To: design team
From: engineering manager
Subject: kick-off, hand-crank pencil hardness tester

Paint shops and coating labs grade a film by pushing pencils of known hardness across it. By hand, the angle, load and speed change with the operator, so two people get two grades. We want a bench tester, cranked by hand, that takes all three out of the operator's hands. It needs no power.

Test conditions (based on ISO 15184)
- Pencil at 45° ± 1°, on every panel and however the pencil was ground.
- Feed of 0.5 to 1 mm/s at an easy, steady cranking pace.
- Loads of 500, 750 and 1,000 g at the point, each within 10 g, for new and worn-down pencils. Users must be able to verify the load with an ordinary lab balance.
- Allow for drag on the pencil as great as the load.

What it takes
- Panels 120 x 50 mm, 0.3 to 3 mm thick.
- Hexagonal wooden pencils, 7 to 8 mm over the edges.

Use
- At least 60 mm of feed with the pencil down, and 25 mm of sideways shift for fresh tracks.
- Back to the start from anywhere in under 10 s.
- About 50 strokes a day for ten years. Whatever wears must come out with hand tools, without taking the feed apart.
- Lab benches are rarely flat; it must not rock.
- It is wiped down with alcohol.

Size and mass
- Bench space 500 x 160 mm, including everything that sticks out.
- No more than 6.5 kg complete, since inspectors carry it between sites.

Business
- 300 a year.
- Build cost no higher than $900. We have no budget for large tooling.

Processes and suppliers are open.

## Design

The loads are small: 9.8 N down at the point and, at worst, 9.8 N of drag along the feed. Accuracy is the real work. The pencil must keep its angle, the load must reach the point undiminished, and the table must creep.

**Keeping 45° while the arm moves**

The simplest holder is a pencil on one hinged arm. With an arm of 143 mm, 1° either way is 143 x sin 1° = 2.5 mm up or down. The panels take 2.7 mm of those 5 mm, which leaves 2.3 mm of height, or about 3 mm along the pencil, for how far it stands out, so each pencil would have to be set with a gauge. That alone wouldn't rule it out, since the arm I choose needs one too, for its load. But with the pivot 59 mm above the panel, clear of the clamps, drag as great as the load would change a 9.8 N load by 9.8 x 59/143 = 4.0 N. A vertical slide keeps the angle, but the drag acts about 59 mm below its lower bearing. With bearings 50 mm apart they carry about 12 and 21 N, and at a friction of 0.1 that is 3.3 N lost from a 9.8 N load.

I choose a parallelogram: a beam below, a link 50 mm above it, both 143 mm between pivots, and a head post that moves without turning. A length error of 0.1 mm between beam and link tilts the post by 0.1/50 rad, or 0.11°. Another benefit is that the point need not lie exactly under the weights, because every point of the post rises equally.

For the load, a spring would change with height and can't be put on a balance. Loose stainless discs can. One is 57.5 mm across and 25 mm high, 63.6 cm³ or about 502 g; two are half as high. They drop over a pin on the post. A counterweight on an M8 stud behind the column cancels the arm and the pencil. It weighs about 0.42 kg, so one turn changes the point load by 0.42 x 1.25/143, or 3.7 g, and a quarter turn sets it within a gram. An O-ring keeps it where it is left.

The pencil lies in a square vee in the post's cranked leg, pressed home by a thumb screw. The 8.2 mm bore takes the 8 mm pencil. That screw is worked at every change, so it runs in a wire insert.

To raise the pencil, an M8 stop screw pushes the beam's tail down 27 mm behind the pivot. It feels 9.8 x 143/27 = 52 N, and one turn lifts the point about 6.6 mm. It locks itself, so the operator has both hands free.

**A slow feed with a fast way back**

A rack is quick both ways, but a 10 mm pinion moves the table 31 mm a turn; 1 mm/s would mean two turns a minute, which no hand does steadily. A Tr14x2 screw gives 0.5 to 1 mm/s at 15 to 30 rpm. Its lead angle is only 2.8°, so the table stays put.

Winding back 70 mm would then take 35 turns, over a minute at 30 rpm. So the screw drives the carriage through a sprung half nut. Pull the knob up 3.5 mm, hold it, and slide the carriage home. The thread's 15° flanks push the nut out with 9.8 x tan 15° = 2.6 N; the spring holds it in with 8.8 N.

Cost decides the guides. Scraped or ground dovetails need skilled fitting, so the carriage runs on two 10 mm rods, cut from bought hardened shafting, with four ball bushes. Over a free span of 229.5 mm, one rod carrying 10 N alone sags 0.025 mm. The sideways slide repeats the idea with two 8 mm rods and an ordinary M10 screw. Wave washers between hardened washers give wheel and cross knob enough drag to stay where they are set: on the wheel about 20 N x 0.1 x 7.6 mm = 15 N·mm, against 5 from the weight of grip and spindle.

Clamp bars hold the panel's ends. The carriage could run 85 mm between the end blocks, but then a bar would reach the lowered pencil. Stop pins in the carriage end the feed at 70.5 mm. Likewise the cross slide meets its plates after 15.5 mm each way, when a clamp knob is still 0.5 mm from the holder's path.

The column stands just behind the tail block, which fixes the 143 mm arm. Counterweight, table and wheel then share one line 451 mm long.

**Pivots nobody has to set by feel**

Cone-pointed screws would be cheap, but too tight they steal load and too loose they let the pencil wander. Each beam pivot instead has two 5 x 13 x 4 ball bearings. One is flanged and bonded in; the other slides in the same bore. A single screw clamps washer, inner ring, spacer and inner ring against the beam's near cheek. Its plain head slides in the far cheek, so tightening can't pinch the fork. A nut at 2 N·m pulls about 2/(0.2 x 0.005) = 2,000 N, none of it through the balls.

**Materials and making**

The frame is aluminium 6061-T6. The pocketed base, 310 x 140 x 13 mm, is about 370 cm³: 1.0 kg in aluminium, 2.9 kg in steel, which would take the tester past 6.5 kg. Anodising and stainless steel stand up to alcohol. The half nut, cross nut, plain bushes and spacers are brass, the lead screw blackened C45.

At 300 a year and with no money for large tooling, pieces are milled from bar and plate or turned. Shapes follow from that: flat faces, round-cornered pockets, and aligned bores that can be cut in one holding. The main exception is the handwheel, whose dished spokes suit investment casting. Bearings, ball bushes, thumb screws, rubber feet and fasteners are bought.

**Putting it together**

The cross unit and the half-nut release are built aside. Carriage, rods, lead screw and end blocks become a feed unit, which goes onto the base; the tail block sits on two dowels, and the head block shifts to take up the screw's end play. A 1 mm feeler under the nut housing sets the mesh. Cross unit and table screw on from above. The column's foot is dowelled too, so the arm lies along the feed without setting. Then come beam, link, post, stop screw, counterweight, clamps and weights. The stop knob is last: with the arm measured level under its weights, it is turned down onto the level gauge and glued there.

**What holds and what does not**

- Angle: to be tested with a gauge on the finished vee. The layout itself adds only 0.11° for each 0.1 mm of length error.
- Speed: met, at 15 to 30 rpm.
- Load at rest: not shown. The full stack is about 1,004 g at 7.9 g/cm³, but 1,017 g at 8.0, and handbooks give both for 304. So the discs must be trimmed on a balance to the 1,004 g. The arm's balance is set within a gram, and again as the 5 g pencil wears down.
- Load during the stroke: to be tested, with the arm set level by a gauge. Without that it is missed: with the pencil 25 mm out the arm runs 2.9° below level on a thin panel, and drag as great as the load lifts the point by 9.8 x tan 2.9° = 0.5 N, or 50 g. With about 35 mm out the arm is level and the error nearly goes. The instructions say "set the arm level". The trimmed stack's extra 4 g and the balance's 1 g leave 5 g for drag, or 0.28° (5 g in 1,000 g). So a loose fork, 9.5 mm high, goes under the stop knob and holds the arm level with the weights on while the pencil is set down on the panel and clamped. Then it goes back on its peg on the base. As the knob is glued to suit each tester, the gauges are all alike. A knob 0.05 mm out, 27 mm behind the pivot, tilts the arm 0.11°; that is 2 g, and 7 g in all.
- Panels: met. The clamps pass 58 mm, and 6 mm of thread still holds on a 3 mm panel.
- Pencils: met, up to 8 mm over the edges in an 8.2 mm bore.
- Feed and shift: met, about 70 and 31 mm for the 60 and 25 asked. With a ground pencil only 25 mm out, a clamp bar can graze its wood in the last few tenths of the feed.
- Return under 10 s: one push by hand, to be timed.
- Wear: met for the half nut, which comes off with its housing after two screws. The lead screw and ball bushes should wear far more slowly, but a closed head block would mean taking the feed apart for them, since the column stands behind the tail block. So the head bearing slides in a bore that is open toward the wheel, behind a circlip. With wheel, half nut and circlip off, the lead screw comes out endways and brings this bearing along; its 14 mm thread passes a 15 mm lip. The guide rods lie in through bores and are pushed out one at a time. Once the circlips in front of them are off, a hook draws their 29 mm bushes into the gap beside the carriage, 39 mm or more with the carriage at mid-feed. Blocks and carriage stay in place, so this is met too, though a new screw needs its end play set again. The cross slide comes out whole, with its pressed nut and bonded bushes, after table, cross knob and plates. Not shown is the tail bearing, pressed into a blind seat: a puller must be tried there, or the seat made a sliding one like the head's. Ten years is to be tested.
- Rocking: to be tested. Three feet alone can't rock; the price is that the base's corners beside the wheel are unsupported; about 20 N pressed there tips it. Two shorter acetal feet under those corners, 1.5 mm clear of the bench, catch it after 1.5/54 rad, or 1.6°; from there it takes about 55 x 55/15 = 200 N to tip it. Their gap is to be tested on uneven benches, where a short foot that touches would bring the rocking back; they would then need height screws.
- Alcohol: to be tested on the plastic thumb-screw heads and the rubber feet. The lead screw must be oiled again after wiping.
- Bench space: met, 451 x 141 mm of 500 x 160.
- Mass: met, under 6.5 kg. The design figure is 5 kg; my sum of the pieces is nearer 5.65 kg.
- Cost: not costed; quotes for 300 a year must be set against the $900. Bought guides and the lack of large tooling serve it.

Two more points stay open. The half nut is no overload release, so cranking on against a stop loads the small screw bearings hard; that load must be worked out against their rating, and may call for a slipping clutch in the wheel. And the stop screw has only its thread as a guide, so it turns stiffly when dry; it needs a grease that outlasts the wiping.

design.py (build123d, millimetres) builds the pieces and their assembly, and ends with product, the parts list, where each made piece names the folder of its shop programs. Its other words: bodies: what moves as one, the first standing still; joins: how the copies of a body hold; joints: a tree, each at 0 in the pose drawn; flexible: thin and springy; stops: copies that meet at the end of a range; loops: pins that close a linkage; couples: gears, screws, belts and cables; springs: their two ends; order: each copy with the way it comes from, and how far; show: about six seconds of the product at work; carries: the load of its use; yearly: how many are made in a year; spec: the ratings, loads, sizes and flows of such a product; tools: tool points with their payload. Part 1 of 2:

FILE: design.py
"""Hand-crank pencil hardness tester. x runs toward the handwheel; the operator stands at -y."""
from math import acos, cos, radians, sin, sqrt, tan

from build123d import *


# ---- Standard parts
PITCH = {3: 0.5, 4: 0.7, 5: 0.8, 6: 1, 8: 1.25, 10: 1.5}  # ISO 261 coarse
CLEAR = {3: 3.4, 4: 4.5, 5: 5.5}  # ISO 273 medium
COUNTERBORE = {3: 6, 5: 9.5}
CAP_HEAD = {3: (5.5, 2.5), 4: (7, 3), 5: (8.5, 4)}  # ISO 4762: head, key
BEARING_6800 = (10, 19, 5)  # bore, outside, width
BEARING_623 = (3, 10, 4)  # in the link
BEARING_695, BEARING_FLANGE = (5, 13, 4), (15, 1)  # at each of the beam's pivots a flanged F695 locates, and a plain 695 floats
BUSH_LM10 = (10, 19, 29)
BUSH_LM8S = (8, 15, 17)
DRIVER_SLOT = (1.2, 1.2)  # width, depth
WASHER_BORE, WASHER_D, WASHER_T = 5.3, 10, 1  # ISO 7089 M5
WAVE_GAP = 0.7  # fitted height of the light wave springs that keep wheel and cross knob where they are set
WHEEL_WAVE, KNOB_WAVE = (10.5, 20), (6.4, 12)  # bore, outside
WHEEL_THRUST, KNOB_THRUST = (10.1, 24, 1), (6.1, 12, 1.2)  # hardened washers, one on each side of a wave spring, greased
WHEEL_RECESS, KNOB_RECESS = [(d + 0.5, 2 * t) for _, d, t in (WHEEL_THRUST, KNOB_THRUST)]  # their room: across, deep
INSERT_D, INSERT_L = 6, 5  # wire thread insert DIN 8140 M5 x 5, in its thread EG M5
ROD_SCREW_L, HUB_SCREW_L, KNOB_SCREW_L = 16, 8, 6  # ISO 4026 set screws
PRESS = 0.03  # interference of pressed seats
RUN = 0.04  # play of running fits, off the shaft
BEARING_PLAY = 0.01  # inside a ball bearing, class CN
SLIP = 0.02  # play of bearing rings on journals and in sliding seats
SEAT = 0.01  # the seats of pressed bearings are so much under size (N7)
BOND = 0.03  # room for retaining compound
EDGE = 0.6  # bright chamfer on the aluminium bars
LEAD_IN = 0.3  # chamfer at the mouth of a seat
REAM_ROOM, REAM_STOCK = 1, 0.2  # the drill is so much deeper and smaller than the reamer

# ---- How far the screws enter their blind holes
FOOT_ENGAGED, BLOCK_ENGAGED, CARRIAGE_ENGAGED, PLATE_ENGAGED = 8, 12.5, 8, 7
TABLE_ENGAGED, COLUMN_ENGAGED, BRACKET_ENGAGED = 6, 11.5, 6

# ---- Base and feet
BASE_L, BASE_W, BASE_T, BASE_BEVEL = 310, 140, 13, 2
FOOT_D, FOOT_SOLE_D, FOOT_H, FOOT_SEAT = 30, 19.5, 22, 7
FOOT_X, FOOT_Y = (BASE_L - FOOT_D) / 2, (BASE_W - FOOT_D) / 2
FEET = [(-FOOT_X, -FOOT_Y), (-FOOT_X, FOOT_Y), (FOOT_X, 0)]
SHORT_FEET = [(FOOT_X, -FOOT_Y), (FOOT_X, FOOT_Y)]
SHORT_FOOT_D, FOOT_GAP = 20, 1.5  # they hang so far clear of the bench, and catch the base when it tips
FOOT_MOUTH_D, FOOT_RECESS_D = 12, 11
BASE_TOP = FOOT_H + BASE_T
POCKET_L, POCKET_W, POCKET_DEPTH, POCKET_R, POCKET_X, RIB = 100, 54, 9, 10, 16, 8
HEAD_SINK = 5.5  # depth of the M5 counterbores
SETTING_HOLE_D = 5.8  # ISO 273 coarse: the head block shifts to take up the lead screw's end play

# ---- End blocks, guide rods and lead screw
BLOCK_T, BLOCK_W, BLOCK_H, BLOCK_R = 14, 100, 32, 7
TAIL_X, HEAD_X = -96.5, 133  # the blocks' inner faces
SPAN = HEAD_X - TAIL_X
TAIL_MID, HEAD_MID = TAIL_X - BLOCK_T / 2, HEAD_X + BLOCK_T / 2
BLOCK_SCREW_Y = 20  # the tail block's screws are sunk
DOWEL_D, DOWEL_L, DOWEL_Y, DOWEL_SEAT = 4, 12, 41, 8
DOWEL_SLOT_L, DOWEL_SLOT_W = DOWEL_D + 1, DOWEL_D + SLIP  # for the second dowel of a pair: it takes up the scatter of their distance
BLOCK_DOWELS = [(-BLOCK_T / 2, -DOWEL_Y), (-BLOCK_T / 2, DOWEL_Y)]
ROD_D, ROD_Y, ROD_Z = 10, 30.5, 58
ROD_L, ROD_SEAT = 250, 11
ROD_SCREWS_X = (TAIL_X - ROD_SEAT / 2, HEAD_X + ROD_SEAT / 2)
LEAD_Z = 51
LEAD_D, LEAD_PITCH, LEAD_FLANK, LEAD_CREST_GAP = 14, 2, 15, 0.25  # ISO 2904 Tr14x2
LEAD_ROOT_D, NUT_CREST_D, NUT_ROOT_D = LEAD_D - LEAD_PITCH - 2 * LEAD_CREST_GAP, LEAD_D - LEAD_PITCH, LEAD_D + 2 * LEAD_CREST_GAP
LEAD_BACKLASH = 0.16
LEAD_COLLAR_D, LEAD_COLLAR_L, LEAD_NECK_D, LEAD_NECK_L = 12.4, 1, 11.2, 4.5
BEARING_RELIEF_D, BEARING_RELIEF = 15, 7
BEARING_LIP = 2  # between the head block's inner face and its bearing; the lead screw's thread passes through
BEARING_SHIM = (13, 19, 1)  # keeps the circlip's lugs off the bearing's inner ring
FLAT_DEPTH, FLAT_L = 0.8, 8  # under the set screws

# ---- Handwheel
HUB_D, HUB_L, HUB_SCREW = 25.5, 17, 6
HUB_X = HEAD_X + BLOCK_T + WAVE_GAP
RIM_R, RIM_W, RIM_T, RIM_OFFSET = 28.5, 11.5, 10.5, 23
SPOKES, SPOKE_BLEND, WHEEL_TURN = 4, 1.5, 7
SPOKE_ROOT, SPOKE_TIP = (9, 12, 12, 9), (27, 23, 11, 8)  # radius, offset, width, depth
BOSS_D, BOSS_TOP, SPOT_FACE_D = 12, 28, 14.5
WASHER_SEAT_D = 10.2  # a sunk washer keeps the spindle's shoulder out of the casting
GRIP_D, GRIP_L, GRIP_PLAY = 13.5, 39, 0.2
SPINDLE_D, SPINDLE_L, SPINDLE_HEAD_D, SPINDLE_HEAD_H, SPINDLE_THREAD = 6, 35, 10, 4.5, 9.5
GRIP_BORE, GRIP_RECESS = SPINDLE_D + GRIP_PLAY, (SPINDLE_HEAD_D + 2 * GRIP_PLAY, GRIP_L - SPINDLE_L + 2 * GRIP_PLAY)

# ---- Carriage
TABLE_L, TABLE_W, TABLE_X = 121, 85, 5.5  # carriage and table share this outline
CARRIAGE_Z, CARRIAGE_H = 46, 24.5
CARRIAGE_TOP = CARRIAGE_Z + CARRIAGE_H
CARRIAGE_END = TABLE_X + TABLE_L / 2
CHANNEL_W, CHANNEL_H = 16, 13  # clears the lead screw
PLATE_SCREW_X, PLATE_SCREW_SINK = 23, 3.5  # from above, into the solid between the bush seats
CLIP_GROOVE_D, CLIP_GROOVE_W = 20, 1.1  # for a circlip DIN 472 19 x 1 at the mouth of each seat
BUSH_SINK, BUSH_FLOAT = 2.6, 0.1  # under the carriage's end, and between circlip and shoulder
BUSH_SEAT, ROD_PASSAGE_D = BUSH_SINK + BUSH_LM10[2] + BUSH_FLOAT, 12
FEED_STOP_D, FEED_STOP_Y, FEED_STOP_SEAT = 5, 14.5, 11.5  # a pin in each end, behind the lead screw
TAIL_STOP_L, HEAD_STOP_L = 16, 45  # they meet the end blocks before a clamp bar can meet the pencil
CLIP_T, CLIP_W, CLIP_LUG_D, CLIP_EYE_D, CLIP_GAP = 1, 2.2, 4, 2, 60  # the eyes stand so many degrees apart

# ---- Half-nut release
NUT_X = 78
HOUSING_L, HOUSING_W, HOUSING_H, HOUSING_Z = 23.5, 18, 16.5, 59
HOUSING_TOP = HOUSING_Z + HOUSING_H
EAR_T, EAR_W, EAR_SCREW_Y, EAR_SCREW_Z = 4, 35, 13, 64
SLOT_W, SLOT_FROM, SLOT_TO, GUIDE_SLOT_DEPTH = 4.5, 62.5, 71.5, 2.5
HALF_NUT_D, HALF_NUT_Z, HALF_NUT_TOP, RELEASE_LIFT = 14, 55, 66.5, 3.5
GUIDE_Z, GUIDE_THREAD, GUIDE_L = 63, 5.2, 7.5
FLANGE_D, FLANGE_H, SLEEVE_D, SLEEVE_H = 17, 5, 12.5, 15
SPIGOT_D, SPIGOT_L, SPRING_ROOM_D, SLEEVE_BORE = 10, 5.3, 7.1, 5.1
GUIDE_RELIEF_D, GUIDE_RELIEF_L = 2.3, 1  # thread relief
GUIDE_HEAD_D = 4.2  # loose in its slot, so that the half nut squares itself on the screw
SPRING_D, SPRING_WIRE, SPRING_COILS, SPRING_FREE, SPRING_FITTED = 6.7, 0.7, 11, 29, 19  # 8.8 N in mesh, 12 N lifted
STEM_D, STEM_Z, STEM_GROOVE_D, STEM_GROOVE_W, STEM_SEAT_D, STEM_SEAT_L = 5, 60, 4, 3.2, 6, 8
STEM_SOCKET = HALF_NUT_TOP - STEM_Z + 0.5
STEM_HEAD_D, STEM_HEAD_H = 9, 2
RELEASE_D, RELEASE_CAP_H, RELEASE_H, RELEASE_RECESS_D, RELEASE_RECESS = 17.5, 7.5, 18, 11, 2.5
RELEASE_Z = HOUSING_TOP + SLEEVE_H

# ---- Cross slide, table and clamps
PLATE_T, PLATE_H = 8, 21.5
PLATE_Y = TABLE_W / 2 - PLATE_T  # the plates' inner faces
CROSS_Z = 83.5
CROSS_ROD_D, CROSS_ROD_L, CROSS_ROD_X, CROSS_ROD_SEAT = 8, 79, 42.5, 5.2
SLIDE_Z, SLIDE_H = 71, 23.5
SLIDE_W = 38  # it meets the plates before a clamp knob comes into the pencil holder's path
SLIDE_L = 119  # its end clears the nut housing
CROSS_D, CROSS_NECK_D, CROSS_NECK_L, CROSS_JOURNAL_D, CROSS_FLOAT = 10, 8, 3, 6, 0.5
CROSS_NUT_D, CROSS_NUT_L, CROSS_BUSH_D, CROSS_PASSAGE_D = 14, 20, 10, 11
CROSS_FLANGE_D, CROSS_FLANGE_T, CROSS_RECESS_D = 12.5, 1.5, 13  # each bush's flange, sunk in its plate's inner face, takes the screw's thrust
CROSS_BUSH_BEVEL = 0.4
CROSS_KNOB_D, CROSS_KNOB_L = 20, 27.5
CROSS_KNOB_SEAT, CROSS_KNOB_BORE, CROSS_KNOB_SCREW = 15, 16, 7
CROSS_KNOB_Y = -TABLE_W / 2 - WAVE_GAP
TABLE_T = 10
TABLE_Z = SLIDE_Z + SLIDE_H
TABLE_TOP = TABLE_Z + TABLE_T
TABLE_SCREW_X, TABLE_SCREW_Y, TABLE_SCREW_SINK = 54, 13, 4  # from above, under the clamp bars
BAR_W, BAR_T, CLAMP_Y, CLAMP_LIFT = 15, 7, 31.5, 3
CLAMP_X = (TABLE_L - BAR_W) / 2
THUMB_D, THUMB_H, THUMB_CROWN, THUMB_DRAFT = 15, 9.5, 1.5, 1
FLUTES, FLUTE_R, FLUTE_DEPTH = 24, 0.8, 0.4
THUMB_SCREW_L, THUMB_FLOOR = 18, 2  # plastic under the screw's head

# ---- Column and stop
COLUMN_X, COLUMN_L, COLUMN_TOP = -136, 24, 245
UPRIGHT_T = 16  # column, stop bracket and head post
SHOE_W, SHOE_H, SHOE_BEVEL, SHOE_SCREW_Y = 50, 12, 2, 17
SHOE_GROOVE_W, SHOE_GROOVE = UPRIGHT_T + 0.05, 2  # it squares the column
SHOE_DOWELS = [(-7, -12), (7, 12)]
SHOE_TOP = BASE_TOP + SHOE_H
COLUMN_Z = SHOE_TOP - SHOE_GROOVE
COLUMN_SCREW_X = 6
BRACKET_L, BRACKET_H, BRACKET_SCREW_Y, BRACKET_SCREW_DROP, BRACKET_SCREW_SINK = 27, 12, 4, 4.5, 5
BRACKET_X = COLUMN_X - COLUMN_L / 2
STOP_X, STOP_D, STOP_L, STOP_TIP_R = -163, 8, 95.5, 3
STOP_SHANK_D, STOP_SHANK_L, STOP_TAPER = 9, 52, 2.5  # its taper meets the bracket, and keeps the screw captive
STOP_BEVEL = 0.8
STOP_KNOB_D, STOP_KNOB_H, STOP_KNOB_SEAT = 18.5, 26.5, 14
GAUGE_PEG = (-118, -50)  # a dowel in the base, where the level gauge is kept
GAUGE_L, GAUGE_W, GAUGE_END = 30, 20, 6  # the end lies so far beyond the peg
GAUGE_FORK, GAUGE_FORK_W = 14, 8.4  # from peg to stop screw, and the room for this

# ---- Parallelogram
ARM, PIVOT_Z, LINK_RISE = 143, 164, 50
POST_X, LINK_Z = COLUMN_X + ARM, PIVOT_Z + LINK_RISE
BEAM_W, BEAM_H, BEAM_TAIL = 30, 18, 32
FORK_W, FORK_R, WINDOW_FROM, BRIDGE_FROM, BRIDGE_T = 18, 3.5, -18, 105.5, 5.5
BEAM_TOP = PIVOT_Z + BEAM_H / 2
LINK_T, LINK_H, LINK_NOSE, LINK_R = 6.5, 18, 8, 6
LINK_SLOT_W, LINK_SLOT_H = 7, 36
LINK_PIN_WALL = (UPRIGHT_T - LINK_SLOT_W) / 2
CHEEK_T = (BEAM_W - FORK_W) / 2
PIVOT_SHANK_L, PIVOT_BEVEL = 27, 0.5
PIVOT_THREAD = 5.5  # it ends inside the near cheek
PIVOT_HEAD_D, PIVOT_HEAD_L = 8, 9  # the head slides in the far cheek, so the nut neither spreads nor pinches the fork
PIVOT_ABUTMENT_D, PIVOT_SPACER_BORE = 7, 5.1  # head, spacer and washer touch the inner rings only
PIVOT_WASHER_D, PIVOT_WASHER_SINK = 7.6, 1.5  # sunk in the near cheek, where the screw's tip finds it
PIVOT_WASHER_Y = FORK_W / 2 + PIVOT_WASHER_SINK
PIVOT_RECESS_D = 15.2  # for the locating bearing's flange
PIVOT_RELIEF_D = 7  # in the link, clear of the inner ring
LINK_SEAT = (LINK_T + BEARING_623[2]) / 2  # brings the bearing to the link's middle
LINK_PIN_NECK_D, LINK_PIN_L, LINK_PIN_SOCKET, LINK_PIN_ROOM = 3.9, 14, 14.4, 0.6
SPACER_D, SPACER_BORE, SPACER_NOSE = 5, 3.1, 0.5  # only the nose touches a bearing, on its inner ring
SPACER_PLAY = 0.4  # a spacer's collar is so much under its bore, and keeps it where the journal's tip finds it
POST_L, POST_TOP, KNEE_DROP, KNEE_R, LEG_L, TOE_R = 18, 246.5, 7.5, 4, 36, 1.5
BEAM_NOSE = POST_L / 2  # the fork ends flush with the post
PENCIL_ANGLE, PENCIL_AT, PENCIL_BORE = 45, 28, 8.2  # for pencils of 7 to 8 mm
PENCIL_BORE_Y = INSERT_L - (UPRIGHT_T - PENCIL_BORE) / 2  # leaves the wall that the insert needs
VEE_R = 2.5  # root of the square vee that faces the thumb screw
PENCIL_SCREW_UP = 1.5  # along the pencil, so that its knob passes over the clamp knobs
PENCIL_L, PENCIL_AF, PENCIL_D, PENCIL_OUT = 176, 7, 7.6, 25
GRAPHITE_D = 2

# ---- Weights
PIN_D, PIN_H = 8, 65
PIN_THREAD, PIN_STUB, PIN_RELIEF_D, PIN_RELIEF_L = 6, 11, 4.7, 2
WEIGHT_D, WEIGHT_BORE, WEIGHT_500_H, WEIGHT_250_H = 57.5, 8.2, 25, 12.5
STUD_D, STUD_L, STUD_SEAT, STUD_NUT_H = 8, 80, 12, 6.8
COUNTER_D, COUNTER_L, COUNTER_X = 56, 22, -191
DRAG_CORD, DRAG_GROOVE_D, DRAG_GROOVE_W, DRAG_GROOVE_AT = 1.5, 10.3, 2, 4  # O-ring that rubs on the stud

# ---- Worked-out places
X, Y, Z = Vector(1, 0, 0), Vector(0, 1, 0), Vector(0, 0, 1)
SIDES = (-1, 1)
ON_PLANE = (Align.CENTER, Align.CENTER, Align.MIN)
UNDER_PLANE = (Align.CENTER, Align.CENTER, Align.MAX)
DOWELS = [*[(TAIL_X + x, y) for x, y in BLOCK_DOWELS], *[(COLUMN_X + x, y) for x, y in SHOE_DOWELS], GAUGE_PEG]
SCREW_CLIP = BEARING_LIP + BEARING_6800[2] + BEARING_SHIM[2] + CLIP_T  # from the head block's inner face to the outer side of its circlip
PENCIL_WAY = Vector(cos(radians(PENCIL_ANGLE)), 0, sin(radians(PENCIL_ANGLE)))
LEG_WAY = Y.cross(PENCIL_WAY)
PENCIL_HOLE = LEG_WAY * PENCIL_AT - Z * KNEE_DROP  # from the post's lower pivot
PENCIL_SCREW = PENCIL_HOLE + PENCIL_WAY * PENCIL_SCREW_UP - Y * UPRIGHT_T / 2  # the mouth of its thread
PENCIL_SHIFT = PENCIL_BORE_Y + (PENCIL_BORE - PENCIL_D * cos(acos(PENCIL_AF / PENCIL_D) - radians(60 - 45))) / sqrt(2)  # two of its edges lie in the vee


# ---- Features
def facing(at, way, across=None):
    """A place whose z axis points the given way, and its x axis across."""
    return Plane(at, x_dir=across, z_dir=way).location


def bore(d, depth):
    """A flat-bottomed or through hole under each current location."""
    Cylinder(d / 2, depth, align=UNDER_PLANE, mode=Mode.SUBTRACT)


def seat(d, depth):
    """A reamed or bored hole with a lead-in."""
    bore(d, depth)
    Cone(d / 2 - LEAD_IN, d / 2 + LEAD_IN, 2 * LEAD_IN, align=UNDER_PLANE, mode=Mode.SUBTRACT)


def drill(d, depth):
    """A blind hole that ends in the drill's point."""
    bore(d, depth)
    with Locations((0, 0, -depth)):
        Cone(0, d / 2, 0.3 * d, align=UNDER_PLANE, mode=Mode.SUBTRACT)


def ream(d, depth):
    """A blind reamed hole."""
    seat(d, depth)
    drill(round(d - REAM_STOCK, 1), depth + REAM_ROOM)


def dowel_seats(first, second):
    """In a sole at z = 0: a reamed hole places the piece on one dowel, and a slot that points at this hole squares it on the other."""
    with Locations(facing(first, -Z)):
        ream(DOWEL_D, DOWEL_SEAT)  # ISO 2338 dowel
    with BuildSketch(Plane(second, Vector(second) - Vector(first), Z)) as slot:
        SlotOverall(DOWEL_SLOT_L, DOWEL_SLOT_W)
    extrude(slot.sketch, DOWEL_SEAT, mode=Mode.SUBTRACT)
    chamfer(edges(Select.LAST).group_by(Axis.Z)[0], LEAD_IN)


def tap_depths(m, engaged):
    """How deep tap and drill go for a screw that enters by so much."""
    run_out = round(1.6 * PITCH[m], 1)
    return engaged + run_out, engaged + 2 * run_out


def tap(m, engaged):
    """A blind tapped hole."""
    thread, core = tap_depths(m, engaged)
    bore(m, thread)
    drill(round(m - PITCH[m], 1), core)


def counterbore(m, sink, depth):
    """A clearance hole with room for an ISO 4762 head."""
    bore(CLEAR[m], depth)
    bore(COUNTERBORE[m], sink)


def turn(*outline):
    """Revolves an outline of (diameter, z) corners about z."""
    with BuildSketch(Plane.XZ) as half:
        Polygon(*[(d / 2, z) for d, z in outline], align=None)
    revolve(half.sketch, Axis.Z)


def rod(d, length, bevel, hole=0):
    """A round with both outer edges chamfered, standing on z = 0."""
    turn((hole, 0), (d - 2 * bevel, 0), (d, bevel), (d, length - bevel), (d - 2 * bevel, length), (hole, length))


def stub(m, tip, shoulder, relief_d, relief_l):
    """Outline of a male thread from its chamfered tip up to the relief under a shoulder."""
    return [(relief_d, tip), (m, tip + (m - relief_d) / 2), (m, shoulder - relief_l), (relief_d, shoulder - relief_l), (relief_d, shoulder)]


def hexagon(flats, z, height, mode):
    with BuildSketch(Plane.XY.offset(z)) as outline:
        RegularPolygon(flats / 2, 6, major_radius=False)
    extrude(outline.sketch, height, mode=mode)


def driver_slot(z, length):
    with Locations((0, 0, z)):
        Box(length + 1, *DRIVER_SLOT, align=UNDER_PLANE, mode=Mode.SUBTRACT)


def shaft_flat(d, z):
    """The flat for a set screw, on the +y side of a shaft along z."""
    with Locations((0, d - FLAT_DEPTH, z)):
        Box(d, d, FLAT_L, mode=Mode.SUBTRACT)


def thread_turn(narrow_d, wide_d, width):
    """One right-hand turn of the Tr14x2 groove about z, so wide at the pitch diameter."""
    flanks = [(d / 2, (width + way * abs(d - LEAD_D + LEAD_PITCH / 2) * tan(radians(LEAD_FLANK))) / 2) for d, way in ((narrow_d, -1), (wide_d, 1))]
    with BuildPart() as groove:
        with BuildLine():
            Helix(LEAD_PITCH, LEAD_PITCH, LEAD_D / 2)
        with BuildSketch(Plane.XZ):
            Polygon(*[(r, -half) for r, half in flanks], *flanks[::-1], align=None)
        sweep(is_frenet=True)
    return groove.part


def pivot_seats(z, length):
    """What column and head post share: bearing seats at height z, and above them the link's slot and pin hole."""
    with Locations(facing((0, -UPRIGHT_T / 2, z), -Y)):
        bore(PIVOT_RECESS_D, BEARING_FLANGE[1])  # the F695 is bonded in with its flange on this floor
    with Locations(facing((0, BEARING_FLANGE[1] - UPRIGHT_T / 2, z), -Y), facing((0, UPRIGHT_T / 2, z), Y)):
        seat(BEARING_695[1] + SLIP, UPRIGHT_T)  # one bore for both bearings, with no shoulder behind the 695
    with BuildSketch(Plane.YZ) as slot:
        with Locations((0, z + LINK_RISE)):
            SlotOverall(LINK_SLOT_H, LINK_SLOT_W, rotation=90)
    extrude(slot.sketch, length / 2, both=True, mode=Mode.SUBTRACT)
    chamfer(edges(Select.LAST).filter_by(Plane.YZ), EDGE)
    with Locations(facing((0, UPRIGHT_T / 2, z + LINK_RISE), Y)):
        bore(5, UPRIGHT_T / 2)  # M5, from behind
        bore(BEARING_623[0], LINK_PIN_SOCKET)
        bore(BEARING_623[0] - REAM_STOCK, LINK_PIN_SOCKET + LINK_PIN_ROOM)


# ---- Frame
def make_base():
    with BuildPart() as base:
        Box(BASE_L, BASE_W, BASE_T, align=ON_PLANE)
        chamfer(base.edges().group_by(Axis.Z)[-1], BASE_BEVEL)
        chamfer(base.edges().filter_by(Axis.Z), EDGE)
        with BuildSketch():
            with Locations((POCKET_X, 0)), GridLocations(POCKET_L + RIB, POCKET_W + RIB, 2, 2):
                RectangleRounded(POCKET_L, POCKET_W, POCKET_R)
        extrude(amount=POCKET_DEPTH, mode=Mode.SUBTRACT)
        with Locations(*[facing((x, y, 0), -Z) for x, y in FEET + SHORT_FEET]):
            tap(5, FOOT_ENGAGED)
        for s in SIDES:
            with Locations(facing((TAIL_MID, s * BLOCK_SCREW_Y, 0), -Z)):
                counterbore(5, HEAD_SINK, BASE_T)
            with Locations((HEAD_MID, s * BLOCK_SCREW_Y, BASE_T)):
                bore(SETTING_HOLE_D, BASE_T)
            with Locations(*[(x, s * ROD_Y, BASE_T) for x in ROD_SCREWS_X]):
                bore(CLEAR[5], BASE_T)  # the key's way to the rods' set screws
            with Locations((COLUMN_X, s * SHOE_SCREW_Y, BASE_T)):
                bore(5, BASE_T)  # M5
        with Locations(*[(x, y, BASE_T) for x, y in DOWELS]):
            seat(DOWEL_D - 2 * SEAT, BASE_T)
    return base.part


def end_block():
    """Origin under the middle of the inner face, which looks along +x."""
    with BuildPart() as block:
        Box(BLOCK_T, BLOCK_W, BLOCK_H, align=(Align.MAX, Align.CENTER, Align.MIN))
        fillet(block.edges().filter_by(Axis.X).group_by(Axis.Z)[-1], BLOCK_R)
        chamfer(block.edges().filter_by(Plane.YZ).filter_by_position(Axis.Z, 1, BLOCK_H), EDGE)
        for s in SIDES:
            with Locations(facing((0, s * ROD_Y, ROD_Z - BASE_TOP), X)):
                seat(ROD_D, BLOCK_T)  # through, so that the rod can be pushed out
            with Locations(facing((-ROD_SEAT / 2, s * ROD_Y, 0), -Z)):
                bore(5, ROD_Z - BASE_TOP)  # M5 set screw
            with Locations(facing((-BLOCK_T / 2, s * BLOCK_SCREW_Y, 0), -Z)):
                tap(5, BLOCK_ENGAGED)
    return block.part


def make_head_block():
    with BuildPart() as block:
        add(end_block())
        with Locations(facing((-BLOCK_T, 0, LEAD_Z - BASE_TOP), -X)):
            bore(BEARING_RELIEF_D, BLOCK_T)
            bore(*WHEEL_RECESS)
        with Locations(facing((WHEEL_RECESS[1] - BLOCK_T, 0, LEAD_Z - BASE_TOP), -X)):
            seat(BEARING_6800[1] + SLIP, BLOCK_T - WHEEL_RECESS[1] - BEARING_LIP + BUSH_FLOAT)  # 6800 bearing, which comes out with the lead screw
        with Locations(facing((-SCREW_CLIP, 0, LEAD_Z - BASE_TOP), -X)):
            bore(CLIP_GROOVE_D, CLIP_GROOVE_W)
    return block.part


def make_tail_block():
    with BuildPart() as block:
        add(end_block())
        with Locations(facing((0, 0, LEAD_Z - BASE_TOP), X)):
            seat(BEARING_6800[1] - SEAT, BEARING_6800[2])  # 6800 bearing
            bore(BEARING_RELIEF_D, BEARING_RELIEF)
        dowel_seats(*BLOCK_DOWELS)
    return block.part


def make_short_foot():
    """Origin under the sole."""
    height = FOOT_H - FOOT_GAP
    with BuildPart() as foot:
        rod(SHORT_FOOT_D, height, 1, CLEAR[5])
        with Locations(facing((0, 0, 0), -Z)):
            bore(FOOT_RECESS_D, height - FOOT_SEAT)
    return foot.part


def make_column_foot():
    with BuildPart() as shoe:
        Box(COLUMN_L, SHOE_W, SHOE_H, align=ON_PLANE)
        chamfer(shoe.edges().filter_by(Axis.X).group_by(Axis.Z)[-1], SHOE_BEVEL)
        for s in SIDES:
            with Locations((0, s * SHOE_SCREW_Y, SHOE_H), facing((s * COLUMN_SCREW_X, 0, 0), -Z)):
                counterbore(5, HEAD_SINK, SHOE_H)
        with Locations((0, 0, SHOE_H)):
            Box(COLUMN_L, SHOE_GROOVE_W, SHOE_GROOVE, align=UNDER_PLANE, mode=Mode.SUBTRACT)
        dowel_seats(*SHOE_DOWELS)
    return shoe.part


def make_column():
    height = COLUMN_TOP - COLUMN_Z
    with BuildPart() as column:
        Box(COLUMN_L, UPRIGHT_T, height, align=ON_PLANE)
        chamfer(column.edges().filter_by(Axis.Z), EDGE)
        pivot_seats(PIVOT_Z - COLUMN_Z, COLUMN_L)
        for s in SIDES:
            with Locations(facing((s * COLUMN_SCREW_X, 0, 0), -Z)):
                tap(5, COLUMN_ENGAGED)
            with Locations(facing((COLUMN_L / 2, s * BRACKET_SCREW_Y, height - BRACKET_SCREW_DROP), X)):
                counterbore(3, BRACKET_SCREW_SINK, COLUMN_L)
    return column.part


def make_stop_bracket():
    """Origin at the top of the face that lies on the column."""
    with BuildPart() as bracket:
        Box(BRACKET_L, UPRIGHT_T, BRACKET_H, align=(Align.MAX, Align.CENTER, Align.MAX))
        chamfer(bracket.edges().filter_by(Axis.Z), EDGE)
        with Locations((STOP_X - BRACKET_X, 0, 0)):
            bore(STOP_D, BRACKET_H)  # M8
        with Locations(*[facing((0, s * BRACKET_SCREW_Y, -BRACKET_SCREW_DROP), X) for s in SIDES]):
            tap(3, BRACKET_ENGAGED)
    return bracket.part


def make_stop_screw():
    """Origin at the tip, which presses the beam's tail down."""
    with BuildPart() as screw:
        turn((0, 0), (STOP_SHANK_D, 0), (STOP_SHANK_D, STOP_SHANK_L - STOP_TAPER), (STOP_D, STOP_SHANK_L),
             (STOP_D, STOP_L - STOP_BEVEL), (STOP_D - 2 * STOP_BEVEL, STOP_L), (0, STOP_L))
        fillet(screw.edges().sort_by(Axis.Z)[0], STOP_TIP_R)
    return screw.part


def make_stop_knob():
    with BuildPart() as knob:
        rod(STOP_KNOB_D, STOP_KNOB_H, 1)
        with Locations(facing((0, 0, 0), -Z)):
            tap(STOP_D, STOP_KNOB_SEAT)
    return knob.part


def make_level_gauge():
    """Origin under the hole for its peg. Between stop bracket and stop knob, the fork holds the arm level."""
    height = STOP_KNOB_Z - COLUMN_TOP
    with BuildPart() as gauge:
        with Locations((GAUGE_END, 0, 0)):
            Box(GAUGE_L, GAUGE_W, height, align=(Align.MAX, Align.CENTER, Align.MIN))
        chamfer(gauge.edges().filter_by(Axis.Z), EDGE)
        with Locations((0, 0, height)):
            bore(CLEAR[4], height)
        with Locations((-GAUGE_FORK, 0, height)):
            bore(GAUGE_FORK_W, height)
            Box(GAUGE_L, GAUGE_FORK_W, height, align=(Align.MAX, Align.CENTER, Align.MAX), mode=Mode.SUBTRACT)
    return gauge.part


# ---- Feed
def make_guide_rod():
    with BuildPart() as guide:
        rod(ROD_D, ROD_L, 0.8)  # rod LM10, g6
    return guide.part


def lead_screw_blank():
    """Origin at the shoulder on the tail bearing."""
    journal, tail, nose = BEARING_6800[0] - SLIP, -BEARING_6800[2], HUB_X - TAIL_X + HUB_L
    shoulder = [(journal, 0), (LEAD_COLLAR_D, 0), (LEAD_COLLAR_D, LEAD_COLLAR_L), (LEAD_NECK_D, LEAD_COLLAR_L), (LEAD_NECK_D, LEAD_NECK_L),
                (LEAD_D, LEAD_NECK_L + (LEAD_D - LEAD_NECK_D) / 2)]
    with BuildPart() as blank:
        turn((0, tail), (journal - 1, tail), (journal, tail + 0.5), *shoulder, *[(d, SPAN + BEARING_LIP - z) for d, z in shoulder[::-1]],
             (journal, nose - 0.5), (journal - 1, nose), (0, nose))
    return blank.part


def make_lead_screw():
    blank, groove = lead_screw_blank(), thread_turn(LEAD_ROOT_D, LEAD_D + 0.4, LEAD_PITCH / 2)
    turns = int((SPAN + BEARING_LIP - 2 * LEAD_NECK_L) / LEAD_PITCH)
    with BuildPart() as screw:
        add(blank)
        shaft_flat(BEARING_6800[0], HUB_X - TAIL_X + HUB_SCREW)
        with Locations(*[(0, 0, LEAD_NECK_L + k * LEAD_PITCH) for k in range(-1, turns + 1)]):
            add(groove, mode=Mode.SUBTRACT)
    return screw.part


def wheel_casting(stock=0):
    """Origin on the hub's inner face; the spokes are dished outward. Hub face and grip boss carry the machining stock."""
    with BuildPart() as spoke:
        for radius, offset, width, depth in (SPOKE_ROOT, SPOKE_TIP):
            with BuildSketch(Plane.YZ.offset(radius)), Locations((0, offset)):
                RectangleRounded(width, depth, 2.5)
        loft()
    with BuildPart() as wheel:
        with Locations((0, 0, HUB_L)):
            Cylinder(HUB_D / 2, HUB_L + stock, rotation=(0, 0, 180 / SPOKES), align=UNDER_PLANE)
        fillet(wheel.edges().sort_by(Axis.Z)[-1], 2)
        with BuildSketch(Plane.XZ.rotated((0, 0, 180 / SPOKES))), Locations((RIM_R, RIM_OFFSET)):
            SlotOverall(RIM_W, RIM_T, rotation=90)
        revolve(axis=Axis.Z)
        with PolarLocations(0, SPOKES):
            add(spoke.part)
        fillet(wheel.edges(Select.NEW), SPOKE_BLEND)
        with Locations((-RIM_R, 0, RIM_OFFSET)):
            Cylinder(BOSS_D / 2, BOSS_TOP + stock - RIM_OFFSET, align=ON_PLANE)
    return wheel.part


def make_handwheel():
    casting = wheel_casting()
    with BuildPart() as wheel:
        add(casting)
        chamfer(wheel.edges().sort_by(Axis.Z)[0], EDGE)
        with Locations((-RIM_R, 0, BOSS_TOP)):
            Cylinder(SPOT_FACE_D / 2, RIM_W, align=ON_PLANE, mode=Mode.SUBTRACT)  # spot face under the grip
            bore(WASHER_SEAT_D, WASHER_T)
            bore(5, BOSS_TOP)  # M5 for the grip's spindle
        with Locations(facing((0, 0, 0), -Z)):
            seat(BEARING_6800[0], BOSS_TOP)
        with Locations(facing((0, HUB_D / 2, HUB_SCREW), Y)):
            bore(4, HUB_D / 2)  # M4 set screw
    return wheel.part


def make_grip():
    with BuildPart() as grip:
        Cylinder(GRIP_D / 2, GRIP_L, align=ON_PLANE)
        fillet(grip.edges().filter_by(GeomType.CIRCLE), 1)
        with Locations((0, 0, GRIP_L)):
            bore(GRIP_BORE, GRIP_L)
            bore(*GRIP_RECESS)
    return grip.part


def make_carriage():
    with BuildPart() as carriage:
        Box(TABLE_L, TABLE_W, CARRIAGE_H, align=ON_PLANE)
        chamfer(carriage.edges().filter_by(Axis.Z), EDGE)
        Box(TABLE_L, CHANNEL_W, CHANNEL_H, align=ON_PLANE, mode=Mode.SUBTRACT)
        for s in SIDES:
            for end in SIDES:
                with Locations(facing((end * TABLE_L / 2, s * ROD_Y, ROD_Z - CARRIAGE_Z), X * end)):
                    seat(BUSH_LM10[1], BUSH_SEAT)  # bush seat LM10, H7
                    bore(ROD_PASSAGE_D, TABLE_L)
                    with Locations((0, 0, CLIP_GROOVE_W - BUSH_SINK)):
                        bore(CLIP_GROOVE_D, CLIP_GROOVE_W)
                with Locations((end * PLATE_SCREW_X, s * (PLATE_Y + PLATE_T / 2), CARRIAGE_H)):
                    tap(3, PLATE_ENGAGED)
            with Locations(facing((TABLE_L / 2, s * EAR_SCREW_Y, EAR_SCREW_Z - CARRIAGE_Z), X)):
                tap(4, CARRIAGE_ENGAGED)
        with Locations(*[facing((end * TABLE_L / 2, FEED_STOP_Y, LEAD_Z - CARRIAGE_Z), X * end) for end in SIDES]):
            ream(FEED_STOP_D - 2 * SEAT, FEED_STOP_SEAT)
    return carriage.part


# ---- Half-nut release
def make_nut_housing():
    """Origin on the underside, on the half nut's axis. The slots in the ears set the mesh, with a 1 mm feeler between underside and lead screw."""
    back = CARRIAGE_END - NUT_X
    slot_z = (SLOT_FROM + SLOT_TO) / 2 - HOUSING_Z
    with BuildPart() as housing:
        with BuildSketch(), Locations((back, 0)):
            Rectangle(HOUSING_L, HOUSING_W, align=(Align.MIN, Align.CENTER))
            Rectangle(EAR_T, EAR_W, align=(Align.MIN, Align.CENTER))
        extrude(amount=HOUSING_H)
        with Locations(facing((0, 0, 0), -Z)):
            seat(HALF_NUT_D, HALF_NUT_TOP + RELEASE_LIFT - HOUSING_Z)
            bore(SPIGOT_D, HOUSING_H)  # H7, for the pressed sleeve
        with BuildSketch(Plane.XZ.offset(HOUSING_W / 2)), Locations((0, slot_z)):
            SlotCenterToCenter(SLOT_TO - SLOT_FROM, SLOT_W, rotation=90)
        extrude(amount=-GUIDE_SLOT_DEPTH, mode=Mode.SUBTRACT)
        with BuildSketch(Plane.YZ.offset(back)), Locations(*[(s * EAR_SCREW_Y, slot_z) for s in SIDES]):
            SlotCenterToCenter(SLOT_TO - SLOT_FROM, SLOT_W, rotation=90)
        extrude(amount=EAR_T, mode=Mode.SUBTRACT)
    return housing.part


def nut_plunger():
    """Origin on the lead screw's axis, which runs along x."""
    with BuildPart() as plunger:
        with Locations((0, 0, HALF_NUT_TOP - LEAD_Z)):
            Cylinder((HALF_NUT_D - RUN) / 2, HALF_NUT_TOP - HALF_NUT_Z, align=UNDER_PLANE)
            chamfer(plunger.edges().sort_by(Axis.Z)[-1], 0.4)
            bore(STEM_D, STEM_SOCKET)
    return plunger.part


def make_half_nut():
    plunger, groove = nut_plunger(), thread_turn(NUT_ROOT_D, NUT_CREST_D - 0.4, LEAD_PITCH / 2 + LEAD_BACKLASH)
    with BuildPart() as nut:
        add(plunger)
        with Locations(facing((0, -HALF_NUT_D / 2, GUIDE_Z - LEAD_Z), -Y)):
            bore(3, HALF_NUT_D / 2)  # M3
        Cylinder(NUT_CREST_D / 2, HALF_NUT_D + 2, rotation=(0, 90, 0), mode=Mode.SUBTRACT)
        with Locations(*[facing((k * LEAD_PITCH, 0, 0), X, -Z) for k in range(-4, 4)]):
            add(groove, mode=Mode.SUBTRACT)  # ISO 2904 Tr14x2
    return nut.part


def make_release_sleeve():
    """Origin under the flange."""
    with BuildPart() as sleeve:
        turn((SLEEVE_BORE, -SPIGOT_L), (SPIGOT_D - LEAD_IN, -SPIGOT_L), (SPIGOT_D + PRESS, LEAD_IN - SPIGOT_L), (SPIGOT_D + PRESS, 0),
             (FLANGE_D, 0), (FLANGE_D, FLANGE_H - EDGE), (FLANGE_D - 2 * EDGE, FLANGE_H), (SLEEVE_D, FLANGE_H),
             (SLEEVE_D, SLEEVE_H - 0.3), (SLEEVE_D - 0.6, SLEEVE_H), (SLEEVE_BORE, SLEEVE_H))
        with Locations(facing((0, 0, HALF_NUT_TOP - HOUSING_TOP), -Z)):
            bore(SPRING_ROOM_D, SPRING_FITTED)
    return sleeve.part


def make_release_stem():
    shank, pressed = STEM_D - RUN, STEM_SEAT_D + PRESS
    low, high = (GUIDE_Z - STEM_Z + s * STEM_GROOVE_W / 2 for s in SIDES)
    head = RELEASE_Z + RELEASE_H - RELEASE_RECESS - STEM_Z
    with BuildPart() as stem:
        turn((0, 0), (shank - 0.8, 0), (shank, 0.4), (shank, low), (STEM_GROOVE_D, low), (STEM_GROOVE_D, high), (shank, high),
             (shank, head - STEM_SEAT_L - 1.5), (pressed, head - STEM_SEAT_L), (pressed, head), (STEM_HEAD_D, head),
             (STEM_HEAD_D, head + STEM_HEAD_H - 0.5), (STEM_HEAD_D - 1, head + STEM_HEAD_H), (0, head + STEM_HEAD_H))
    return stem.part


def make_release_knob():
    cap = RELEASE_H - RELEASE_CAP_H
    with BuildPart() as knob:
        turn((STEM_SEAT_D, 0), (SLEEVE_D - 0.6, 0), (SLEEVE_D, 0.3), (SLEEVE_D, cap), (RELEASE_D - 2 * EDGE, cap), (RELEASE_D, cap + EDGE),
             (RELEASE_D, RELEASE_H - EDGE), (RELEASE_D - 2 * EDGE, RELEASE_H), (STEM_SEAT_D, RELEASE_H))
        with Locations((0, 0, RELEASE_H)):
            bore(RELEASE_RECESS_D, RELEASE_RECESS)
    return knob.part


def make_guide_screw():
    """Origin at the tip, which locks the stem; the head runs sunk in the housing's slot, clear of the housing screw's key."""
    with BuildPart() as screw:
        turn((0, 0), *stub(3, 0, GUIDE_THREAD, GUIDE_RELIEF_D, GUIDE_RELIEF_L), (GUIDE_HEAD_D, GUIDE_THREAD),
             (GUIDE_HEAD_D, GUIDE_L - 0.3), (GUIDE_HEAD_D - 0.6, GUIDE_L), (0, GUIDE_L))
        driver_slot(GUIDE_L, GUIDE_HEAD_D)
    return screw.part


def make_release_spring():
    return make_ring(SPRING_D - 2 * SPRING_WIRE, SPRING_D, SPRING_FITTED)


# ---- Cross slide and table
def make_cross_plate():
    """Origin under the middle of the inner face, which looks along +y."""
    axis = CROSS_Z - CARRIAGE_TOP
    with BuildPart() as plate:
        Box(TABLE_L, PLATE_T, PLATE_H, align=(Align.CENTER, Align.MAX, Align.MIN))
        chamfer(plate.edges().filter_by(Axis.Z), EDGE)
        with Locations(facing((0, 0, axis), Y)):
            seat(CROSS_RECESS_D, CROSS_FLANGE_T)
        with Locations(facing((0, -CROSS_FLANGE_T, axis), Y)):
            seat(CROSS_BUSH_D, PLATE_T)
        for s in SIDES:
            with Locations(facing((s * CROSS_ROD_X, 0, axis), Y)):
                seat(CROSS_ROD_D, CROSS_ROD_SEAT)
            with Locations((s * PLATE_SCREW_X, -PLATE_T / 2, PLATE_H)):
                counterbore(3, PLATE_SCREW_SINK, PLATE_H)
    return plate.part


def make_cross_bush():
    """Origin on the flange's face, where the cross screw's shoulder runs."""
    pressed, bevel = CROSS_BUSH_D + PRESS, CROSS_BUSH_BEVEL
    with BuildPart() as bush:
        turn((CROSS_JOURNAL_D, 0), (CROSS_FLANGE_D - 2 * bevel, 0), (CROSS_FLANGE_D, bevel), (CROSS_FLANGE_D, CROSS_FLANGE_T), (pressed, CROSS_FLANGE_T),
             (pressed, PLATE_T - bevel), (pressed - 2 * bevel, PLATE_T), (CROSS_JOURNAL_D, PLATE_T))
    return bush.part


def make_cross_rod():
    with BuildPart() as guide:
        rod(CROSS_ROD_D, CROSS_ROD_L, 0.5)  # rod LM8, g6
    return guide.part


def make_cross_slide():
    axis = CROSS_Z - SLIDE_Z
    with BuildPart() as slide:
        Box(SLIDE_L, SLIDE_W, SLIDE_H, align=ON_PLANE)
        chamfer(slide.edges().filter_by(Axis.Z), EDGE)
        with Locations(facing((0, -SLIDE_W / 2, axis), -Y)):
            seat(CROSS_NUT_D, CROSS_NUT_L)
            bore(CROSS_PASSAGE_D, SLIDE_W)
        for s in SIDES:
            with Locations(*[facing((s * CROSS_ROD_X, t * SLIDE_W / 2, axis), Y * t) for t in SIDES]):
                seat(BUSH_LM8S[1] + BOND, SLIDE_W)  # two LM8SUU bushes, bonded
        with Locations((0, 0, SLIDE_H)), GridLocations(2 * TABLE_SCREW_X, 2 * TABLE_SCREW_Y, 2, 2):
            tap(3, TABLE_ENGAGED)
    return slide.part


def make_cross_nut():
    with BuildPart() as nut:
        rod(CROSS_NUT_D + PRESS, CROSS_NUT_L, 0.5, CROSS_D)  # M10
    return nut.part


def make_cross_screw():
    """Origin midway between the plates; the knob's end is +z."""
    journal = CROSS_JOURNAL_D - RUN
    rear, tail, nose = CROSS_FLOAT - PLATE_Y, -TABLE_W / 2, CROSS_KNOB_SEAT - CROSS_KNOB_Y
    thread = PLATE_Y - CROSS_NECK_L
    with BuildPart() as screw:
        turn((0, tail), (journal - 1, tail), (journal, tail + 0.5), (journal, rear), (CROSS_NECK_D, rear), (CROSS_NECK_D, -thread), (CROSS_D, 1 - thread),
             (CROSS_D, thread - 1), (CROSS_NECK_D, thread), (CROSS_NECK_D, PLATE_Y), (journal, PLATE_Y), (journal, nose - 0.5), (journal - 1, nose), (0, nose))
        shaft_flat(CROSS_JOURNAL_D, CROSS_KNOB_SCREW - CROSS_KNOB_Y)
    return screw.part


def make_cross_knob():
    with BuildPart() as knob:
        rod(CROSS_KNOB_D, CROSS_KNOB_L, 1)
        with Locations(facing((0, 0, 0), -Z)):
            bore(*KNOB_RECESS)
        with Locations(facing((0, 0, KNOB_RECESS[1]), -Z)):
            ream(CROSS_JOURNAL_D, CROSS_KNOB_BORE - KNOB_RECESS[1])
        with Locations(facing((0, CROSS_KNOB_D / 2, CROSS_KNOB_SCREW), Y)):
            bore(4, CROSS_KNOB_D / 2)  # M4 set screw
    return knob.part


def make_table():
    with BuildPart() as table:
        Box(TABLE_L, TABLE_W, TABLE_T, align=ON_PLANE)
        chamfer(table.edges().filter_by(Axis.Z), EDGE)
        with Locations((0, 0, TABLE_T)), GridLocations(2 * CLAMP_X, 2 * CLAMP_Y, 2, 2):
            bore(5, TABLE_T)  # M5
        with Locations((0, 0, TABLE_T)), GridLocations(2 * TABLE_SCREW_X, 2 * TABLE_SCREW_Y, 2, 2):
            counterbore(3, TABLE_SCREW_SINK, TABLE_T)
    return table.part


def make_clamp_bar():
    with BuildPart() as bar:
        Box(BAR_W, TABLE_W, BAR_T, align=ON_PLANE)
        chamfer(bar.edges().filter_by(Axis.Z), EDGE)
        with Locations(*[(0, s * CLAMP_Y, BAR_T) for s in SIDES]):
            bore(CLEAR[5], BAR_T)
    return bar.part


# ---- Loading arm
def beam_outline():
    with BuildSketch() as outline:
        with Locations((-BEAM_TAIL, 0)):
            Rectangle(BEAM_TAIL + ARM + BEAM_NOSE, BEAM_W, align=(Align.MIN, Align.CENTER))
        chamfer(vertices(), EDGE)
    return outline.sketch


def make_beam():
    """Origin on the column's pivot."""
    outline = beam_outline()
    with BuildPart() as beam:
        with BuildSketch():
            add(outline)
            with Locations((WINDOW_FROM, 0)):
                RectangleRounded(BRIDGE_FROM - WINDOW_FROM, FORK_W, FORK_R, align=(Align.MIN, Align.CENTER), mode=Mode.SUBTRACT)
            with Locations((BRIDGE_FROM + BRIDGE_T, 0)):
                RectangleRounded(ARM, FORK_W, FORK_R, align=(Align.MIN, Align.CENTER), mode=Mode.SUBTRACT)
        extrude(amount=BEAM_H / 2, both=True)
        with Locations(*[facing((x, BEAM_W / 2, 0), Y) for x in (0, ARM)]):
            seat(PIVOT_HEAD_D, CHEEK_T)  # H7, for the pivot screw's head
            bore(PIVOT_HEAD_D - REAM_STOCK, BEAM_W / 2 + PIVOT_WASHER_Y)  # the washer's seat
            bore(BEARING_695[0], BEAM_W)  # H7, for its shank
        with Locations(facing((-BEAM_TAIL, 0, 0), -X)):
            bore(STUD_D, BEAM_TAIL)  # M8
    return beam.part


def make_link():
    """Origin on the column's pivot."""
    with BuildPart() as link:
        with BuildSketch(Plane.XZ), Locations((ARM / 2, 0)):
            RectangleRounded(ARM + 2 * LINK_NOSE, LINK_H, LINK_R)
        extrude(amount=LINK_T / 2, both=True)
        with Locations(*[facing((x, LINK_T / 2, 0), Y) for x in (0, ARM)]):
            seat(BEARING_623[1] - SEAT, LINK_SEAT)  # 623 bearings
            bore(PIVOT_RELIEF_D, LINK_T)
    return link.part

def make_head_post():
    """Origin on the lower pivot. The cranked leg is the pencil holder."""
    half, top = POST_L / 2, POST_TOP - PIVOT_Z
    mitre = half * tan(radians(PENCIL_ANGLE / 2))
    toe = [LEG_WAY * LEG_L + PENCIL_WAY * s * half - Z * KNEE_DROP for s in SIDES]
    with BuildPart() as post:
        with BuildSketch(Plane.XZ):
            Polygon((half, top), (-half, top), (-half, -KNEE_DROP - mitre), *[(p.X, p.Z) for p in toe], (half, mitre - KNEE_DROP), align=None)
            fillet(vertices().sort_by(Axis.Y)[2:4], KNEE_R)
            fillet(vertices().sort_by(Axis.Y)[:2], TOE_R)
        extrude(amount=UPRIGHT_T / 2, both=True)
        chamfer(post.edges().filter_by(Plane.XZ).filter_by_position(Axis.Z, -top, top - 1), EDGE)
        pivot_seats(0, POST_L)
        with Locations((0, 0, top)):
            bore(PIN_THREAD, top - LINK_RISE)  # M6 for the weight pin
        with BuildSketch(Plane(PENCIL_HOLE + Y * PENCIL_BORE_Y, LEG_WAY, PENCIL_WAY)) as pencil_seat:
            Rectangle(PENCIL_BORE / 2, PENCIL_BORE / 2, rotation=45, align=Align.MIN)
            fillet(vertices().sort_by(Axis.Y)[-1], VEE_R)
            Circle(PENCIL_BORE / 2)
        extrude(pencil_seat.sketch, POST_L, both=True, mode=Mode.SUBTRACT)
        with Locations(facing(PENCIL_SCREW, -Y)):
            bore(INSERT_D, UPRIGHT_T / 2)  # EG M5, for the thumb screw's insert
    return post.part


def make_pivot_screw():
    """Origin under the head. Its nut, at 2 N m, clamps both inner rings, spacer and washer to the beam's near cheek."""
    journal, head = BEARING_695[0] - SLIP, PIVOT_HEAD_D - RUN
    with BuildPart() as screw:
        turn((0, -PIVOT_SHANK_L), (journal - 2 * PIVOT_BEVEL, -PIVOT_SHANK_L), (journal, PIVOT_BEVEL - PIVOT_SHANK_L), (journal, 0),  # M5 at the tip
             (PIVOT_ABUTMENT_D, 0), (PIVOT_ABUTMENT_D, SPACER_NOSE), (head, SPACER_NOSE + PIVOT_BEVEL),
             (head, PIVOT_HEAD_L - PIVOT_BEVEL), (head - 2 * PIVOT_BEVEL, PIVOT_HEAD_L), (0, PIVOT_HEAD_L))
        driver_slot(PIVOT_HEAD_L, PIVOT_HEAD_D)
    return screw.part


def make_pivot_spacer():
    """It carries the nut's force from one inner ring to the other, past the balls; the floating bearing follows its length."""
    collar, length = BEARING_695[1] - SPACER_PLAY, UPRIGHT_T - 2 * BEARING_695[2]
    end = [(PIVOT_SPACER_BORE, 0), (PIVOT_ABUTMENT_D, 0), (PIVOT_ABUTMENT_D, SPACER_NOSE), (collar, SPACER_NOSE)]
    with BuildPart() as spacer:
        turn(*end, *[(d, length - z) for d, z in end[::-1]])
    return spacer.part


def make_pivot_washer():
    """Origin on its seat in the near cheek. It centres column or post in the beam."""
    length = PIVOT_WASHER_Y - UPRIGHT_T / 2
    with BuildPart() as washer:
        rod(PIVOT_WASHER_D, length, (PIVOT_WASHER_D - PIVOT_ABUTMENT_D) / 2, PIVOT_SPACER_BORE)
    return washer.part


def make_link_pin():
    """Origin on the slotted end. The neck clamps the bearing's inner ring against the spacer."""
    journal = BEARING_623[0] - SLIP
    wall, neck = LINK_PIN_WALL, (UPRIGHT_T - BEARING_623[2]) / 2
    with BuildPart() as pin:
        turn((0, -LINK_PIN_L), (journal - 0.6, -LINK_PIN_L), (journal, 0.4 - LINK_PIN_L), (journal, -neck), (LINK_PIN_NECK_D, -neck),
             (LINK_PIN_NECK_D, -wall - 0.5), (5, -wall), (5, -0.5), (4, 0), (0, 0))
        driver_slot(0, 5)
    return pin.part


def make_link_spacer():
    """Origin on the slot's wall. The collar rides in the link's relief until the pin takes over."""
    collar, length = PIVOT_RELIEF_D - SPACER_PLAY, (LINK_SLOT_W - BEARING_623[2]) / 2
    with BuildPart() as spacer:
        turn((SPACER_BORE, 0), (collar, 0), (collar, length - SPACER_NOSE), (SPACER_D, length - SPACER_NOSE), (SPACER_D, length), (SPACER_BORE, length))
    return spacer.part


def make_weight_pin():
    with BuildPart() as pin:
        turn((0, -PIN_STUB), *stub(PIN_THREAD, -PIN_STUB, 0, PIN_RELIEF_D, PIN_RELIEF_L),
             (PIN_D, 0), (PIN_D, PIN_H - 0.8), (PIN_D - 1.6, PIN_H), (0, PIN_H))
    return pin.part


def weight(height):
    with BuildPart() as disc:
        rod(WEIGHT_D, height, 0.3, WEIGHT_BORE)
    return disc.part


def make_large_weight():
    return weight(WEIGHT_500_H)


def make_small_weight():
    return weight(WEIGHT_250_H)


def make_counterweight():
    with BuildPart() as disc:
        rod(COUNTER_D, COUNTER_L, 0.8, STUD_D)  # M8
        with Locations((0, 0, DRAG_GROOVE_AT)):
            Cylinder(DRAG_GROOVE_D / 2, DRAG_GROOVE_W, mode=Mode.SUBTRACT)
    return disc.part


# ---- Bought parts
def make_ring(inside, outside, height):
    with BuildPart() as ring:
        turn((inside, 0), (outside, 0), (outside, height), (inside, height))
    return ring.part


def make_foot():
    floor = FOOT_H - FOOT_SEAT
    with BuildPart() as foot:
        turn((FOOT_MOUTH_D, 0), (FOOT_SOLE_D, 0), (FOOT_D, floor), (FOOT_D, FOOT_H), (CLEAR[5], FOOT_H), (CLEAR[5], floor), (FOOT_RECESS_D, floor))
        fillet(foot.edges().group_by(Axis.Z)[0], 1)
    return foot.part


def make_bearing(inside, outside, width):
    """Inner and outer ring."""
    race = inside + 0.32 * (outside - inside)
    return make_ring(inside, race, width), make_ring(race + BEARING_PLAY, outside, width)


def make_flanged_bearing(inside, outside, width):
    """Inner and outer ring, with the flange on top."""
    inner, plain = make_bearing(inside, outside, width)
    flange, under = BEARING_FLANGE[0], width - BEARING_FLANGE[1]
    with BuildPart() as outer:
        add(plain)
        turn((outside, under), (flange, under), (flange, width), (outside, width))
    return inner, outer.part
